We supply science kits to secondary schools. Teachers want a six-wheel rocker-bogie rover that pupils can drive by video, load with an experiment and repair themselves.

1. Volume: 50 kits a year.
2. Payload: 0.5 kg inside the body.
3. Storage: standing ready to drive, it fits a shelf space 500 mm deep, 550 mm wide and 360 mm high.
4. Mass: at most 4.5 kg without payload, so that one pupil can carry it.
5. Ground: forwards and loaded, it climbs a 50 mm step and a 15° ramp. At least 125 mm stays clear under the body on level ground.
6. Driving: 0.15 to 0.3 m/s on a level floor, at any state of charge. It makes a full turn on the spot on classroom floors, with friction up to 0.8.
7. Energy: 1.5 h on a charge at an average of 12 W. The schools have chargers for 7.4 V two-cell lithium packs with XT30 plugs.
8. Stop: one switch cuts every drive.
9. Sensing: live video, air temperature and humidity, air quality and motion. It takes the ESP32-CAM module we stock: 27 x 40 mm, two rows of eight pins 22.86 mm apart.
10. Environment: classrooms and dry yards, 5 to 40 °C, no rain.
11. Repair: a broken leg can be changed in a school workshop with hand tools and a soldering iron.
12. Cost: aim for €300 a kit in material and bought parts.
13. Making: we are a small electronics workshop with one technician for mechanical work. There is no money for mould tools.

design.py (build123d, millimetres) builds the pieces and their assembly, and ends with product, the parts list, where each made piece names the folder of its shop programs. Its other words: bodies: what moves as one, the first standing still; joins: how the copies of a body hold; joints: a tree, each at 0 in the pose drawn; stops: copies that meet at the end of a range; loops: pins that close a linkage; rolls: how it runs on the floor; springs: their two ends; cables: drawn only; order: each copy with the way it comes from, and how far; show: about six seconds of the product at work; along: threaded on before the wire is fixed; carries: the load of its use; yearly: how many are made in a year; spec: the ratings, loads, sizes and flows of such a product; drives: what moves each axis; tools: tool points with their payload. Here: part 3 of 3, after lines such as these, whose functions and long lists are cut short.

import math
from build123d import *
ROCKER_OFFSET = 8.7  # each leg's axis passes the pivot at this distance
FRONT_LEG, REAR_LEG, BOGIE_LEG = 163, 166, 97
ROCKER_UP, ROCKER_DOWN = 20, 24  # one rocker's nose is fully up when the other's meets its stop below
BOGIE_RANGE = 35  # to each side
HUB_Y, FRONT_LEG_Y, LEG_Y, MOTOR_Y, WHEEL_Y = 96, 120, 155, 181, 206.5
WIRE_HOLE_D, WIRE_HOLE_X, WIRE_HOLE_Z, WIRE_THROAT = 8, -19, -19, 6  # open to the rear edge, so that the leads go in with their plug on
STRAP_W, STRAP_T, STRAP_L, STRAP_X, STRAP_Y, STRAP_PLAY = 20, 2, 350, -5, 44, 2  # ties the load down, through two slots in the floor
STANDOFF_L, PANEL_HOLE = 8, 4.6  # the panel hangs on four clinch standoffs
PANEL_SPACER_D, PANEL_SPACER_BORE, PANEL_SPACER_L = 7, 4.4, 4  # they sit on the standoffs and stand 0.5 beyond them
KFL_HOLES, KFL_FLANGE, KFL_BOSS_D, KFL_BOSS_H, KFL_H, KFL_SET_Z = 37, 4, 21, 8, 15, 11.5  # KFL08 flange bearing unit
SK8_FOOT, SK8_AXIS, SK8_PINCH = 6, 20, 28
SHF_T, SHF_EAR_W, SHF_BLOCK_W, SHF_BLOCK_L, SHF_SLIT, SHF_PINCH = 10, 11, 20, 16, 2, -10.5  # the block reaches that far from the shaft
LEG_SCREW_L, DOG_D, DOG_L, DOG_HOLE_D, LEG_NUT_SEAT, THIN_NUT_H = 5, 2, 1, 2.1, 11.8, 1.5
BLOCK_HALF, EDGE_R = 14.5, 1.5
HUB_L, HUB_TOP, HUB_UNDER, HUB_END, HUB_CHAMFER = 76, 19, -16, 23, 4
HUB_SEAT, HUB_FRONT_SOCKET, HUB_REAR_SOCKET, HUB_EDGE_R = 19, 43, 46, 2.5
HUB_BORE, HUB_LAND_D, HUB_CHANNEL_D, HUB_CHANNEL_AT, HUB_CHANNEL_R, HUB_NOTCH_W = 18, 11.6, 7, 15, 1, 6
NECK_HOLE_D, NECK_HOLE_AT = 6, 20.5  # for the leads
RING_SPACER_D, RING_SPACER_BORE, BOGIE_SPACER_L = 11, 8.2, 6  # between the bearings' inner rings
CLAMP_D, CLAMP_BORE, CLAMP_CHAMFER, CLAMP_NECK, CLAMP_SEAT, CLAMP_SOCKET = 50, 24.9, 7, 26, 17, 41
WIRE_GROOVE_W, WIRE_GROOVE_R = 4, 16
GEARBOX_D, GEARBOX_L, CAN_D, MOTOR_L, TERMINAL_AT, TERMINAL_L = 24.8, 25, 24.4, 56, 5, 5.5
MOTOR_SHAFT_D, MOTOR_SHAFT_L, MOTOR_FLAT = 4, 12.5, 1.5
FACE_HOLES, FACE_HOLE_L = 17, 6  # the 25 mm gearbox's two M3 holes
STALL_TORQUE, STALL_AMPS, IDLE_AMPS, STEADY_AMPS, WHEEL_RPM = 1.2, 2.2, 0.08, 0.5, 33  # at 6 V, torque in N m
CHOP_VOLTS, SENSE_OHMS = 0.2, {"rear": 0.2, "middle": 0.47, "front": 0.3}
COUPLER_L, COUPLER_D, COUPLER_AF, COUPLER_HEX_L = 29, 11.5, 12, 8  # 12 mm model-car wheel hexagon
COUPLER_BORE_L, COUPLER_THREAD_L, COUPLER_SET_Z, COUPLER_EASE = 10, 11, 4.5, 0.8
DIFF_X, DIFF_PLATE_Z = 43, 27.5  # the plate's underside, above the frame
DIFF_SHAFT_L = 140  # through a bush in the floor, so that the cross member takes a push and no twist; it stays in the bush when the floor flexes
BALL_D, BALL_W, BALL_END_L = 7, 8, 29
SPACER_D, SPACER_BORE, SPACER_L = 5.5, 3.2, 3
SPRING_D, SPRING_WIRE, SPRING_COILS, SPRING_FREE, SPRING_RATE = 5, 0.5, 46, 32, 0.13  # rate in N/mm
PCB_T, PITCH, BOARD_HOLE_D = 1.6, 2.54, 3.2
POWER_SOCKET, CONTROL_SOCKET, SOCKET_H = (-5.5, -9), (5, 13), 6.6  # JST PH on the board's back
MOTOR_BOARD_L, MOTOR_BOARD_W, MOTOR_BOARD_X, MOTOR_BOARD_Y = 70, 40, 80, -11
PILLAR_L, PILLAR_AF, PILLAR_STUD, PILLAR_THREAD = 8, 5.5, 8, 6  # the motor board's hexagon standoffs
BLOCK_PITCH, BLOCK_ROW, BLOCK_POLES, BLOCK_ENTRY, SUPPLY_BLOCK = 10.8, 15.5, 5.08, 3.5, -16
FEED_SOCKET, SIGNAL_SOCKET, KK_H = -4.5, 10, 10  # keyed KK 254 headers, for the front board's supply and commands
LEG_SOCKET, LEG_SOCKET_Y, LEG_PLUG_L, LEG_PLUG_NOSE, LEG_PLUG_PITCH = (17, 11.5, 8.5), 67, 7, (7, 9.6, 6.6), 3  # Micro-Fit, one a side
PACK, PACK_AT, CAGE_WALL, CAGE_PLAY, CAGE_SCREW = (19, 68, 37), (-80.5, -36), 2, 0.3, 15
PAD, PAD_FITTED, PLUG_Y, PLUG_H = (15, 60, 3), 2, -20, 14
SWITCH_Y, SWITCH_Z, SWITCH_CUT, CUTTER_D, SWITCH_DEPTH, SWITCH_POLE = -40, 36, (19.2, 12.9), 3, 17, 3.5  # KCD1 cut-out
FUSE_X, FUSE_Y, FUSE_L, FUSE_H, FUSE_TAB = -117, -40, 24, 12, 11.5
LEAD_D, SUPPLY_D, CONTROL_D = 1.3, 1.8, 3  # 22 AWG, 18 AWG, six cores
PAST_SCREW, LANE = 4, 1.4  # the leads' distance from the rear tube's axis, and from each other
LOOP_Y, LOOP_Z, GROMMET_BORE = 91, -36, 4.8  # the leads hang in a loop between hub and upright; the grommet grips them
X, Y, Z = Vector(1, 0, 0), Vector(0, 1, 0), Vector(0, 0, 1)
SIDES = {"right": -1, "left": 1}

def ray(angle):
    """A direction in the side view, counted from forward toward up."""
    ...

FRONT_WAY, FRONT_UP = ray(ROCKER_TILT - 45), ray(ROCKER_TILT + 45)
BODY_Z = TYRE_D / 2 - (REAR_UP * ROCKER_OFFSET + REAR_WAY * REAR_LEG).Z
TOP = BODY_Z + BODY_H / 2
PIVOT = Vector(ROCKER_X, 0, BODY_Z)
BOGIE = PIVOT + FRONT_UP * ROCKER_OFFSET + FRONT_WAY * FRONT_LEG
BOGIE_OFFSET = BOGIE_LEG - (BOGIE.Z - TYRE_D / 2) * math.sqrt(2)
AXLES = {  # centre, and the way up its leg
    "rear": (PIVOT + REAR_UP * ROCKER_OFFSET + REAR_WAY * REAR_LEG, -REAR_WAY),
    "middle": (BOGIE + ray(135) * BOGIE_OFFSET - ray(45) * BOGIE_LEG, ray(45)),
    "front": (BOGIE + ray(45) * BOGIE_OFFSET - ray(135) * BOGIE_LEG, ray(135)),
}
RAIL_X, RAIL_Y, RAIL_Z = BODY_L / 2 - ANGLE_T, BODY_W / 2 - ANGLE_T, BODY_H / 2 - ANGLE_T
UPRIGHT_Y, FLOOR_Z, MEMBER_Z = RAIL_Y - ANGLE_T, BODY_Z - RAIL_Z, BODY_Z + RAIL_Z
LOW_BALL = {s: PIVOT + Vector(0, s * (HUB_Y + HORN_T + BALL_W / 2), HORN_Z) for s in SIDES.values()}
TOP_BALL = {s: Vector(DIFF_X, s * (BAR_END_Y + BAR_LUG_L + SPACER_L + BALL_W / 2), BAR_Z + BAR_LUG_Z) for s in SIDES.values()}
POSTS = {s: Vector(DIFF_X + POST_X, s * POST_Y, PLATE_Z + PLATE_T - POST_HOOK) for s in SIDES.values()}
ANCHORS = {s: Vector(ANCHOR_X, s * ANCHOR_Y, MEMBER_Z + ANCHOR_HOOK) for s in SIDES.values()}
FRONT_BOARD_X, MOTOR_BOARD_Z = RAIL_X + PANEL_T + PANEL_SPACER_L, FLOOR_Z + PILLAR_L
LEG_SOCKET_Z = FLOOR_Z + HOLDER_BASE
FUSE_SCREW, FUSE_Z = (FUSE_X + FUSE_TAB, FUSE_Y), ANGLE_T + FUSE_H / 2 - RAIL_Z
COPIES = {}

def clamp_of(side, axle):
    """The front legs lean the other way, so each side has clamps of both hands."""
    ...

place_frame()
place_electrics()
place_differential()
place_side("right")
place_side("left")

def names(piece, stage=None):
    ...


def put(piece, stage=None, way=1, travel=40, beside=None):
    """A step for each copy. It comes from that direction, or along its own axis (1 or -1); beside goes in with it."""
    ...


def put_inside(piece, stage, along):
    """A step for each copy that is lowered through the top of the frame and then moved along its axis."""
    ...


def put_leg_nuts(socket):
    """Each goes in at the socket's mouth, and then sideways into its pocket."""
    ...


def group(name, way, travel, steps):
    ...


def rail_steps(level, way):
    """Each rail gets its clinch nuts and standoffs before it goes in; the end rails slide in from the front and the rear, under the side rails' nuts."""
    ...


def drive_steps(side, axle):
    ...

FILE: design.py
def side_steps(side):
    rocker, bogie, out = f"{side} rocker", f"{side} bogie", Y * SIDES[side]
    pairs = put("Bogie bearing outer", rocker, Y, beside="Bogie bearing inner")
    hub_pairs = put("Rocker bearing outer", rocker, beside="Rocker bearing inner")
    housing = [*put(f"{side.title()} housing"), pairs[0], *put("Bogie spacer", rocker), pairs[1], *put("Cap", rocker, Y), *put("Cap screw", rocker),
               *put("Bogie stop", rocker, -1), *put_leg_nuts(f"{side} housing")]
    knuckle = [*put("Knuckle", bogie), *put("Bogie axle", bogie, 1, 50), *put("Pivot screw", bogie), *drive_steps(side, "middle"), *drive_steps(side, "front")]
    return [*group(rocker, out, 110, [
        *put(f"{side.title()} hub"), *put("Rocker stop", rocker, -1), hub_pairs[0], *put("Hub spacer", rocker, 1, 80), hub_pairs[1],
        *put_leg_nuts(f"{side} hub"), *put("Front tube", rocker), *put("Leg screw", f"{side} hub", 1, 10),
        *put("Rear tube", rocker), *put("Locknut M3", rocker), *put("Screw M3x30", rocker),
        *group(f"{side} housing", FRONT_WAY, 40, housing), *put("Leg screw", f"{side} housing", 1, 10), *drive_steps(side, "rear"),
        *group(bogie, out, 40, knuckle), *put("Button screw", rocker)]),
        *put("E-clip", side, -ray(110), 20), *put("Grommet", side, out, 9), {"put": names("Leg plug", side), "path": [X * -10, out * -25, Z * 110]}]


def wheel_steps(side, axle):
    """The foam rings are folded, pushed in through the tyre's bead and cemented; the rim follows, and the beads are glued to it."""
    wheel, out = f"{side} {axle} wheel", Y * SIDES[side]
    tyre = [*put("Tyre", wheel), *put("Foam", wheel, out, 70), *put("Rim", wheel, out, 70, "Ring")]
    return [*group(wheel, out, 60, tyre), *put("Wheel screw", wheel)]


def link_steps(side):
    link, way = f"{side} link", (TOP_BALL[SIDES[side]] - LOW_BALL[SIDES[side]]).normalized()
    ends = [put("Ball end", link, way * e, 20, "Ball")[k] for k, e in enumerate((-1, 1))]
    return [*put("Spacer", link), *group(link, Y * SIDES[side], 30, [*put("Link rod", link), *ends]),
            *put("Screw M3x25", link), *put("Screw M3x30", link), *put("Locknut M3", link, 1, 9.5)]


ORDER = [
    *rail_steps("Bottom", Z), *put("Frame screw", "Bottom"),
    *put("Floor", None, -Z), *put("Frame screw", "floor"),
    *[step for side in SIDES for step in group(f"{side} upright", Z, 40, [
        *put("Upright", side), *put("Flange housing", side, beside="Flange insert"), *put("Screw M4x10", side)])],
    *put("Screw M3x12", "Bottom"), *put_inside("Locknut M3", "Bottom", 22),
    *put("Fuse holder"), *put("Screw M3x12", "fuse"), *put("Locknut M3", "fuse", 1, 20),
    *put("Pivot bush"), *put("Screw M3x12", "bush"), *put("Locknut M3", "bush"),
    *put("Battery pad"), *put("Battery", None, 1, 90), *put("Battery cage", None, 1, 90), *put("Cage screw"),
    *put("Pillar"), *put("Locknut M3", "pillars"), *put("Motor board"), *put("Screw M3x6"),
    *put("Socket holder"), *put("Holder screw"), *[{"put": [name], "path": [X * -10, Z * 110]} for name in names("Leg socket")],  # the terminals are wired now, while they lie open
    *group("top frame", Z, 40, [
        *rail_steps("Top", -Z), *put("Frame screw", "Top"),
        *put("Cross member", None, -Z), *put("Screw M4x10", "member"), *put("Locknut M4", "member"), *put("Switch"),
        *put("Anchor nut"), *put("Frame screw", "anchors"), *put("Locknut M3", "anchors"),
        *put("Flange housing", "differential", beside="Flange insert"), *put("Screw M4x16", "differential"), *put("Locknut M4", "differential")]),
    *put("Screw M3x12", "Top"), *put_inside("Locknut M3", "Top", 22),
    *put("Post", None, -1), *put("Frame screw", "posts"),
    *put("Front panel"), *put("Panel spacer"),
    *group("front board", X, 30, [*put("Front board"), *put("Camera module", beside="Camera")]), *put("Frame screw", "front board"),
    *put("Cross shaft", None, 1, 370), *put("Set screw M3x3", "cross shaft", 1, 8),
    *side_steps("right"), *side_steps("left"),
    *group("differential", Z, DIFF_SHAFT_L, [
        *put("Plate"), *put("Flange support", None, -1), *put("Upright support"), *put("Screw M5x30"), *put("Locknut M5", "differential"),
        *put("Pivot shaft", None, -1), *put("Screw M4x16", "shaft clamp"), *put("Bar", None, 1, 240), *put("Screw M4x16", "bar clamp"),
        *put("Bar end", "right", -Y), *put("Bar end", "left", Y), *put("Screw M3x20", "bar ends"), *put("Locknut M3", "bar ends"),
        *put("Screw M3x20", "spring posts"), *put("Locknut M3", "spring posts")]),
    *put("Set screw M3x3", "differential", 1, 8), *link_steps("right"), *link_steps("left"),
    *put("Spring", "right", -Y), *put("Spring", "left", Y),
    *put("Strap", None, -1, 140),  # after the leg plugs, which pass where its ends stand
    *[step for side in SIDES for axle in AXLES for step in wheel_steps(side, axle)],
]


def cable(d, finish, corners):
    """A cable along straight runs between (body, point), bent round each corner at 3.2 diameters."""
    through = [[*corners[0], (corners[1][1] - corners[0][1]).normalized()]]
    for (_, before), (body, corner), (_, after) in zip(corners, corners[1:], corners[2:]):
        come, go = (corner - before).normalized(), (after - corner).normalized()
        reach = max(3.2 * d * math.tan(math.radians(come.get_angle(go)) / 2), 1.5)
        through += [[body, corner - come * reach, come], [body, corner + go * reach, go]]
    through.append([*corners[-1], (corners[-1][1] - corners[-2][1]).normalized()])
    return {"d": d, "finish": finish, "through": [p for p, q in zip(through, through[1:] + [None]) if q is None or (p[1] - q[1]).length > 1]}


def plug_contact(side, axle, pole):
    """Where a motor's lead lies in its side's plug, at x = 0."""
    return Vector(0, SIDES[side] * (LEG_SOCKET_Y + (1 - list(AXLES).index(axle)) * LEG_PLUG_PITCH), LEG_SOCKET_Z + (LEG_SOCKET[2] + pole * LEG_PLUG_PITCH) / 2)

def motor_lead(side, axle, pole):
    """From a motor's terminal through the clamp's groove, the tubes and the hub, round a loop that hangs free under the rocker's pivot,
    and through the grommet to the side's plug. The loop, 50 to 85 mm long, takes up the 7 mm that the hub's outlet moves each way."""
    s, rocker, (centre, leg) = SIDES[side], f"{side} rocker", AXLES[axle]
    body, out, across = rocker if axle == "rear" else f"{side} bogie", Y * s, leg.rotate(Axis.Y, 90)
    lane, rank = pole * LANE / 2, list(AXLES).index(axle)
    pair, row = (0, -LANE / 2, LANE / 2)[rank], (1 - rank) * LANE
    tip, groove = MOTOR_Y - MOTOR_L - TERMINAL_L, (GEARBOX_D / 2 + WIRE_GROOVE_R) / 2
    path = [(TERMINAL_AT * pole, 0, tip), (TERMINAL_AT * pole, 0, tip - 4.5), (groove, lane, tip - 4.5), (groove, lane, LEG_Y), (CLAMP_SEAT + 20, 0, LEG_Y + lane)]
    if axle == "rear":  # past the screw that crosses this tube
        path += [(REAR_LEG - 60, 0, LEG_Y + PAST_SCREW * pole), (REAR_LEG - HUB_SEAT - 9, 0, LEG_Y + PAST_SCREW * pole), (REAR_LEG - HUB_CHANNEL_AT, lane, LEG_Y)]
    else:
        path += [(BOGIE_LEG + BOGIE_OFFSET - 3, 0, LEG_Y + lane)]
    corners = [(body, centre + leg * a + across * b + out * y) for a, b, y in path]
    if axle != "rear":
        neck = BOGIE + out * (FRONT_LEG_Y + lane) - FRONT_WAY * (NECK_HOLE_AT + pair)
        corners += [(body, corners[-1][1] + Z * (20 + lane)), (rocker, neck + FRONT_UP * (BLOCK_HALF + 12)), (rocker, neck + FRONT_UP * pair),
                    (rocker, PIVOT + FRONT_UP * (ROCKER_OFFSET + lane) + FRONT_WAY * (HUB_CHANNEL_AT + pair) + out * FRONT_LEG_Y)]
    last, gap = corners[-1][1], PIVOT + out * (LOOP_Y + lane)
    outlet, hole, plug = Vector(last.X, gap.Y, last.Z), gap + Vector(WIRE_HOLE_X + row, 0, WIRE_HOLE_Z + lane), plug_contact(side, axle, pole)
    low = gap + Z * (LOOP_Z + row)
    down = [low + Z * 10, low] if axle == "rear" else [Vector(outlet.X, low.Y, low.Z)]
    inside = [Vector(hole.X, plug.Y, hole.Z), Vector(-28, plug.Y, hole.Z), plug - X * (LEG_PLUG_L + 10), plug - X * LEG_PLUG_L]
    corners += [(rocker, outlet), *[("frame", point) for point in (*down, Vector(hole.X, low.Y, low.Z), hole, *inside)]]
    return cable(LEAD_D, "red rubber" if pole > 0 else "black rubber", corners)


def socket_lead(side, axle, pole):
    """From a side's socket to the motor's terminal block."""
    s, rank, start = SIDES[side], list(AXLES).index(axle), plug_contact(side, axle, pole) + X * LEG_SOCKET[0]
    block = Vector(MOTOR_BOARD_X - BLOCK_ROW, MOTOR_BOARD_Y + s * (2.5 - rank) * BLOCK_PITCH + pole * BLOCK_POLES / 2, BODY_Z + ENTRY_Z)
    inward = (2 * rank + (pole != s)) * LANE
    row, turn = s * (LEG_SOCKET_Y + LEG_PLUG_PITCH - inward), block.X - 8 - inward
    points = [start, start + X * 8, Vector(start.X + 20, row, block.Z), Vector(turn, row, block.Z), Vector(turn, block.Y, block.Z), block]
    return cable(LEAD_D, "red rubber" if pole > 0 else "black rubber", [("frame", point) for point in points])


def body_cable(d, finish, *points):
    """Through points whose height counts from the middle of the body."""
    return cable(d, finish, [("frame", Vector(x, y, BODY_Z + z)) for x, y, z in points])


ENTRY_X, ENTRY_Z, HEADER_Z = MOTOR_BOARD_X + BLOCK_ROW, *[MOTOR_BOARD_Z + PCB_T + z - BODY_Z for z in (BLOCK_ENTRY, KK_H)]
PLUS_Y, MINUS_Y = [MOTOR_BOARD_Y + SUPPLY_BLOCK + e * BLOCK_POLES / 2 for e in (-1, 1)]
FEED_Y, SIGNAL_Y = MOTOR_BOARD_Y + FEED_SOCKET, MOTOR_BOARD_Y + SIGNAL_SOCKET
SWITCH_X, PLUG_X = SWITCH_DEPTH - RAIL_X, FRONT_BOARD_X - SOCKET_H
PACK_PLUS, PACK_MINUS = [(PACK_AT[0] + e, PACK_AT[1] + PLUG_Y, PAD_FITTED + PACK[2] + PLUG_H - RAIL_Z) for e in (-2.5, 2.5)]
# VBAT: protected 2S lithium pack, 7.4 V, 10 A -> XT30 plug -> 7.5 A fuse -> rocker switch (the stop: it cuts every drive) -> J7 of the motor board; 18 AWG.
# A diode across J7 takes the short if its leads are swapped. To be charged, the pack is unplugged and its XT30 goes to a 2S lithium charger.
# Motors: three DRV8833 on VBAT, one bridge a motor, J1 to J6; two 22 AWG leads a motor, through a keyed six-way plug on each side. No brakes or encoders.
# The bridges chop at 1 A rear, 0.43 A middle and 0.67 A front, 4.2 A in all. Stalled, the bogies' motors burn 0.5 and 1.2 W; a stalled rear one burns 2.7 W until its slow resettable fuse opens.
# That fuse is picked to carry 1 A for 30 s at 40 °C, for a full turn on the spot; whether it cuts off a stalled motor at 5 °C has to be tested.
# The motors are rated 6 V: the commands' duty stays under 70 %, which is that mean from a full pack.
# 5 V, 0.25 A with bursts of 0.5 A: the low-dropout LT1129 on the front board, fed from J9 by two 22 AWG leads and a 0.75 A resettable fuse; it feeds the ESP32-CAM and the lamp.
# It needs 5.5 V, which a pack at 6.3 V still gives with all six motors at their limits; from a full pack it burns 0.85 W.
# 3.3 V, 0.05 A: the MCP1700 on the front board; it feeds the BME280, CCS811 and MPU-6050 on the front board's two-wire bus.
# Control: ground, enable and two commands a side, from the front board to J8 of the motor board; six cores, with a keyed plug at each end.
CABLES = [lead(side, axle, pole) for lead in (motor_lead, socket_lead) for side in SIDES for axle in AXLES for pole in (1, -1)] + [
    body_cable(SUPPLY_D, "red rubber", PACK_PLUS, (*PACK_PLUS[:2], 12), (FUSE_X, -62, 12), (FUSE_X, -62, FUSE_Z), (FUSE_X, FUSE_Y - FUSE_L / 2, FUSE_Z)),
    body_cable(SUPPLY_D, "red rubber", (FUSE_X, FUSE_Y + FUSE_L / 2, FUSE_Z), (FUSE_X, -17, FUSE_Z), (FUSE_X, -17, -15), (-99, SWITCH_Y + SWITCH_POLE, 10),
               (-99, SWITCH_Y + SWITCH_POLE, SWITCH_Z), (SWITCH_X, SWITCH_Y + SWITCH_POLE, SWITCH_Z)),
    body_cable(SUPPLY_D, "red rubber", (SWITCH_X, SWITCH_Y - SWITCH_POLE, SWITCH_Z), (-99, SWITCH_Y - SWITCH_POLE, SWITCH_Z), (-99, -50, -3), (-60, -50, -3), (-60, -50, -46),
               (76, -50, -46), (92, -50, ENTRY_Z), (106, -50, ENTRY_Z), (106, PLUS_Y, ENTRY_Z), (ENTRY_X, PLUS_Y, ENTRY_Z)),
    body_cable(SUPPLY_D, "black rubber", PACK_MINUS, (*PACK_MINUS[:2], 12), (-60, -53, 12), (-60, -53, -46),
               (76, -53, -46), (92, -53, ENTRY_Z), (109, -53, ENTRY_Z), (109, MINUS_Y, ENTRY_Z), (ENTRY_X, MINUS_Y, ENTRY_Z)),
    *[body_cable(LEAD_D, finish, (ENTRY_X, FEED_Y + e * PITCH / 2, HEADER_Z), (ENTRY_X, FEED_Y + e * PITCH / 2, POWER_SOCKET[1]),
                 (110, POWER_SOCKET[0] + e, POWER_SOCKET[1]), (PLUG_X, POWER_SOCKET[0] + e, POWER_SOCKET[1])) for finish, e in (("red rubber", -1), ("black rubber", 1))],
    body_cable(CONTROL_D, "grey rubber", (PLUG_X, *CONTROL_SOCKET), (100, *CONTROL_SOCKET), (ENTRY_X, SIGNAL_Y, -10), (ENTRY_X, SIGNAL_Y, HEADER_Z)),
]


def made(piece, material, finish):
    return {piece: {"folder": piece.lower().replace(" ", "_"), "material": material, "finish": finish}}


def tapped(d, pitch, start, end):
    return {"male": False, "d": d, "pitch": pitch, "from": start, "to": end}


def wheel_drive(axle):
    """What the gearmotor gives at the current that it bears for good, and at its bridge's limit."""
    limit, per_amp = CHOP_VOLTS / SENSE_OHMS[axle], STALL_TORQUE / (STALL_AMPS - IDLE_AMPS)
    rated, peak = [round(per_amp * (amps - IDLE_AMPS), 2) for amps in (min(STEADY_AMPS, limit), limit)]
    return {"rated": rated, "peak": peak, "speed": 6 * WHEEL_RPM, "brake": False}


RED = "#e6201e plastic"
MOTOR = "geared DC motor 25 mm, 6 V 3 W, 171.79:1, 33 rpm, 1.2 N m and 2.2 A at stall"
RIM = "model truck rim 58 x 61 for a 12 mm hexagon, with its outer ring"
KFL08, BALL_END = "KFL08 flange bearing unit, 8 mm", "ball link M3, 29 mm, 3 mm bore"
CAMERA = "ESP32-CAM Wi-Fi module 5 V 1 W with OV2640 camera"
ANGLES = ["Post", "Cross member", *[f"{level} {side} rail" for level in ("Top", "Bottom") for side in ("right", "left", "front", "rear")]]
# Screws and set screws that have no locknut are bought with a nylon locking patch, which their names leave out
STANDARD = {
    "Frame screw": "ISO4762 M3x10", "Pinch screw": "ISO4762 M3x16", "Wheel screw": "ISO4762 M4x12", "Pivot screw": "ISO4762 M5x10",
    "Button screw": "ISO7380 M5x10", "Face screw": "ISO10642 M3x8", "Clinch standoff": f"STANDOFF M3x{STANDOFF_L}",
    **{f"Screw {size}": f"ISO4762 {size}" for size in ("M3x6", "M3x12", "M3x20", "M3x25", "M3x30", "M4x10", "M4x16", "M5x30")},
    "Set screw M3x3": "ISO4026 M3x3", "Set screw M3x4": "ISO4026 M3x4", "Clinch nut": "CLINCH M3",
    "Cap screw": "TAPPING 2.2x9.5", "Holder screw": "TAPPING 2.2x6.5", "Cage screw": "TAPPING 2.9x13", "Anchor nut": "ISO4035 M3", "Leg nut": "ISO4035 M3",
    **{f"Locknut {size}": f"ISO10511 {size}" for size in ("M3", "M4", "M5")},
    "E-clip": "DIN6799 7",
    **{f"{joint} bearing {ring}": "BEARING 608" for joint in ("Rocker", "Bogie") for ring in ("outer", "inner")},
}
PIECES = {piece: {"bought": name, "finish": "stainless steel"} for piece, name in STANDARD.items()}
for material, finish, pieces in (
        ("aluminium 6063-T6", "aluminium", [*ANGLES, "Front tube", "Rear tube", "Bogie tube"]),
        ("aluminium 6061-T6", "aluminium", ["Upright", "Plate", "Hub spacer"]),
        ("aluminium 7075-T6", "aluminium", ["Rocker stop", "Bogie axle", "Bar"]), ("stainless steel 420", "stainless steel", ["Bogie stop"]), ("acetal (POM)", "black plastic", ["Pivot bush"]),
        ("hardened shaft steel", "steel", ["Cross shaft"]), ("stainless steel 304", "stainless steel", ["Pivot shaft"]),
        ("PETG", RED, ["Right hub", "Left hub", "Right housing", "Left housing", "Cap", "Knuckle", "Motor clamp A", "Motor clamp B", "Bar end"]),
        ("PETG", "#4a3b32 plastic", ["Battery cage", "Socket holder"]), ("MDF", "#6b5546 plastic", ["Floor"]), ("acrylic", "clear", ["Front panel"]),
        ("stainless steel 303", "stainless steel", ["Link rod"]),
        ("foam", "dark grey foam", ["Foam"]),
        ("FR4", "#3cbe1e plastic", ["Front board", "Motor board"])):
    for piece in pieces:
        PIECES |= made(piece, material, finish)
PIECES["E-clip"]["flexible"] = True
PIECES["Rocker bearing outer"]["finish"] = "blackened steel"
PIECES |= {
    "Gearmotor": {"bought": MOTOR, "material": "steel", "finish": "zinc steel", "grams": 86,
                  "threads": [tapped(3, 0.5, Y * e * FACE_HOLES / 2, Y * e * FACE_HOLES / 2 - Z * FACE_HOLE_L) for e in (-1, 1)]},
    "Motor shaft": {"bought": MOTOR, "material": "steel", "finish": "steel", "grams": 2},
    "Rim": {"bought": RIM, "material": "ABS", "finish": "#b5b3b2 plastic", "grams": 30},
    "Ring": {"bought": RIM, "material": "ABS", "finish": "#dccfc7 plastic", "grams": 5},
    "Tyre": {"bought": "model truck tyre 133 x 66 for a 58 mm rim", "material": "rubber", "finish": "#77756c rubber", "grams": 106},
    "Coupler": {"bought": f"wheel coupler, 12 mm hexagon to 4 mm shaft, {COUPLER_L} mm long", "material": "aluminium", "finish": "aluminium", "grams": 7.5,
                "threads": [tapped(4, 0.7, Z * COUPLER_L, Z * (COUPLER_L - COUPLER_THREAD_L)),
                            tapped(3, 0.5, (COUPLER_D / 2, 0, COUPLER_SET_Z), (MOTOR_SHAFT_D / 2, 0, COUPLER_SET_Z))]},
    **{piece: {"bought": f"round spacer {outside} x {bore} x {length}", "material": "aluminium", "finish": "aluminium", "grams": grams} for piece, outside, bore, length, grams in (
        ("Spacer", SPACER_D, SPACER_BORE, SPACER_L, 0.1), ("Panel spacer", PANEL_SPACER_D, PANEL_SPACER_BORE, PANEL_SPACER_L, 0.25),
        ("Bogie spacer", RING_SPACER_D, RING_SPACER_BORE, BOGIE_SPACER_L, 0.7))},
    "Spring": {"bought": f"extension spring with hooks, {SPRING_WIRE} wire x {SPRING_D}, {SPRING_FREE} mm free, {SPRING_RATE} N/mm",
               "material": "stainless spring steel 301", "finish": "stainless steel", "grams": 1},
    "Flange housing": {"bought": KFL08, "material": "zinc", "finish": "zinc", "grams": 20},
    "Flange insert": {"bought": KFL08, "material": "steel", "finish": "steel", "grams": 6, "threads": [tapped(3, 0.5, Z * KFL_SET_Z + w * 7, Z * KFL_SET_Z + w * 4) for w in (X, Y)]},
    "Upright support": {"bought": "SK8 shaft support", "material": "aluminium", "finish": "aluminium", "grams": 22, "threads": [tapped(4, 0.7, (-0.75, 0, SK8_PINCH), (-9, 0, SK8_PINCH))]},
    "Flange support": {"bought": "SHF8 shaft support, flat pattern, 10 mm thick", "material": "aluminium", "finish": "aluminium", "grams": 16,
                       "threads": [tapped(4, 0.7, (-SHF_SLIT / 2, SHF_PINCH, -SHF_T / 2), (-SHF_BLOCK_W / 2, SHF_PINCH, -SHF_T / 2))]},
    "Ball end": {"bought": BALL_END, "material": "PA6", "finish": "#3a3a3a plastic", "grams": 1.2, "threads": [tapped(3, 0.5, X * BALL_END_L, X * (BALL_END_L - 13))]},
    "Ball": {"bought": BALL_END, "material": "steel", "finish": "steel", "grams": 1},
    "Camera module": {"bought": CAMERA, "material": "FR4", "finish": "#4c6a48 plastic", "grams": 8},
    "Camera": {"bought": CAMERA, "material": "PC", "finish": "black plastic", "grams": 1},
    "Battery": {"bought": "lithium-ion battery pack 2S 18650, 7.4 V 3.0 Ah 10 A, with protection board, thermistor and XT30 plug", "material": "PVC", "finish": "#303030 plastic", "grams": 100},
    "Switch": {"bought": "rocker switch KCD1, on-off, 10 A 12 V DC, snap-in", "material": "PA6", "finish": "black plastic", "grams": 4},
    "Leg socket": {"bought": "Micro-Fit 3.0 socket housing with panel ears, 6-way, keyed, 5 A", "material": "PA6", "finish": "black plastic", "grams": 1.5},
    "Leg plug": {"bought": "Micro-Fit 3.0 plug housing, 6-way, keyed and latched, 5 A", "material": "PA6", "finish": "black plastic", "grams": 1.2},
    "Pillar": {"bought": "hexagon standoff M3 x 8, male-female", "material": "aluminium", "finish": "aluminium", "grams": 0.6,
               "threads": [tapped(3, 0.5, Z * PILLAR_L, Z * (PILLAR_L - PILLAR_THREAD)), {"male": True, "d": 3, "pitch": 0.5, "from": (0, 0, 0), "to": Z * -PILLAR_STUD}]},
    "Fuse holder": {"bought": "mini blade fuse holder 32 V with 7.5 A fuse", "material": "PA6", "finish": "black plastic", "grams": 5},
    "Leg screw": {"bought": f"set screw with dog point ISO 4028 M3x{LEG_SCREW_L}, with locking patch", "material": "stainless steel", "finish": "blackened steel", "grams": 0.2,
                  "threads": [{"male": True, "d": 3, "pitch": 0.5, "from": (0, 0, 0), "to": Z * (DOG_L - LEG_SCREW_L)}]},
    "Battery pad": {"bought": "self-adhesive foam tape 15 x 60 x 3", "material": "foam", "finish": "dark grey foam", "grams": 0.3},
    "Strap": {"bought": f"hook-and-loop strap {STRAP_W} x {STRAP_L}, hooks on one face and loops on the other", "material": "PA6", "finish": "black plastic", "grams": 5},
    "Grommet": {"bought": "slit rubber grommet for an 8 mm hole in 6 mm plate", "material": "rubber", "finish": "black rubber", "grams": 0.3},
}

BODIES = {}
for piece, rows in COPIES.items():
    for name, (body, _, _) in zip(names(piece), rows):
        BODIES.setdefault(body, []).append(name)

JOINS = [["Bar-1", "Upright support-1", "clamp"], ["Pivot shaft-1", "Flange support-1", "clamp"], ["Camera module-1", "Front board-1", "solder"],
         ["Switch-1", "Top rear rail-1", "snap"], ["Battery pad-1", "Floor-1", "glue"], ["Strap-1", "Floor-1", "glue"]]
# Clinched: the rail's metal flows into the fastener's groove
JOINS += [[copy, f"{rail}-1", "press"] for rail in ANGLES for piece in ("Clinch nut", "Clinch standoff") for copy in names(piece, rail)]
JOINTS = [{"name": "differential", "type": "hinge", "on": "frame", "moves": "differential", "at": (DIFF_X, 0, TOP), "axis": Z}]
STOPS, LOOPS, WHEELS, DRIVES = [], [], [], []
for n, (side, s) in enumerate(SIDES.items(), 1):
    rocker, bogie, link = f"{side} rocker", f"{side} bogie", f"{side} link"
    hub, housing = f"{side.title()} hub-1", f"{side.title()} housing-1"
    JOINS += [[ring, hub, "press"] for ring in names("Rocker bearing outer", rocker)]
    JOINS += [[ring, housing, "press"] for ring in names("Bogie bearing outer", rocker)]
    JOINS += [[f"Rocker stop-{n}", hub, "press"], [f"Bogie stop-{n}", housing, "press"], [f"Bogie axle-{n}", f"Knuckle-{n}", "press"]]
    JOINS += [[f"Grommet-{n}", f"Upright-{n}", "snap"], [f"Leg socket-{n}", f"Socket holder-{n}", "snap"], [f"Leg plug-{n}", f"Leg socket-{n}", "snap"]]
    JOINTS += [
        {"name": rocker, "type": "hinge", "on": "frame", "moves": rocker, "at": PIVOT + Y * s * (HUB_Y + HUB_L / 2), "axis": Y,
         "range": [-ROCKER_UP, ROCKER_DOWN], "holds_by": "load", "lifted": True},
        {"name": bogie, "type": "hinge", "on": rocker, "moves": bogie, "at": BOGIE + Y * s * FRONT_LEG_Y, "axis": Y,
         "range": [-BOGIE_RANGE, BOGIE_RANGE], "holds_by": "load", "lifted": True},
        {"name": link, "type": "ball", "on": "differential", "moves": link, "at": TOP_BALL[s], "axis": (TOP_BALL[s] - LOW_BALL[s]).normalized()}]
    STOPS += [{"joint": rocker, "at": end, "between": [f"Upright-{n}", f"Rocker stop-{n}"]} for end in (-ROCKER_UP, ROCKER_DOWN)]
    STOPS += [{"joint": bogie, "at": e * BOGIE_RANGE, "between": [f"Knuckle-{n}", f"Bogie stop-{n}"]} for e in (-1, 1)]
    LOOPS.append({"between": [link, rocker], "type": "ball", "at": LOW_BALL[s], "axis": Y})
    for axle, (centre, _) in AXLES.items():
        WHEELS.append(f"{side} {axle} wheel")
        k = len(WHEELS)
        JOINTS.append({"name": WHEELS[-1], "type": "hinge", "on": rocker if axle == "rear" else bogie, "moves": WHEELS[-1], "at": centre + Y * s * MOTOR_Y, "axis": Y})
        DRIVES.append({"joint": WHEELS[-1], "by": [f"Gearmotor-{k}", f"Motor shaft-{k}"], **wheel_drive(axle)})
        JOINS.append([f"Gearmotor-{k}", names(clamp_of(side, axle), WHEELS[-1])[0], "clamp"])
        JOINS += [[ring, f"Tyre-{k}", "glue"] for ring in names("Foam", WHEELS[-1])]  # under the crown, with contact cement
        JOINS.append([f"Tyre-{k}", f"Rim-{k}", "glue"])  # both beads, with rubber-toughened cyanoacrylate

product = {
    "name": "Six-wheel rocker-bogie rover",
    "yearly": 50,
    "pieces": PIECES,
    "bodies": BODIES,
    "joins": JOINS,
    "joints": JOINTS,
    "stops": STOPS,
    "loops": LOOPS,
    "springs": [{"copy": f"Spring-{n}", "from": ["differential", POSTS[s]], "to": ["frame", ANCHORS[s]]} for n, s in enumerate(SIDES.values(), 1)],
    "rolls": {"along": X, "wheels": [[wheel, f"Tyre-{k}"] for k, wheel in enumerate(WHEELS, 1)]},
    "drives": DRIVES,  # at most 0.52 N m rear, 0.2 middle and 0.33 front; 33 rpm is 0.23 m/s
    "tools": [{"on": "Floor-1", "at": (0, 0, FLOOR_Z), "payload_kg": 0.5}],  # it has no arm: the payload rides on the floor
    "carries": [{"on": ["Floor-1"], "newtons": 5}],
    "cables": CABLES,
    "order": ORDER,  # each motor's leads are threaded through its clamp, tubes and hub as these go together, and then latched into their plug
    "show": [
        {"move": {"roll": 220}, "seconds": 1.6},
        {"move": {"right rocker": -12, "right bogie": -20, "left bogie": 10}, "seconds": 1.2},
        {"move": {"right rocker": 12, "right bogie": 10, "left bogie": -20}, "seconds": 1.5},
        {"move": {"right rocker": 0, "right bogie": 0, "left bogie": 0}, "seconds": 0.8},
        {"move": {"roll": 0}, "seconds": 1.6},
    ],
    "spec": {"grams": 3400, "size": [446, 480, 320], "volts": 7.4, "watts": 12, "run_hours": 1.5},
}
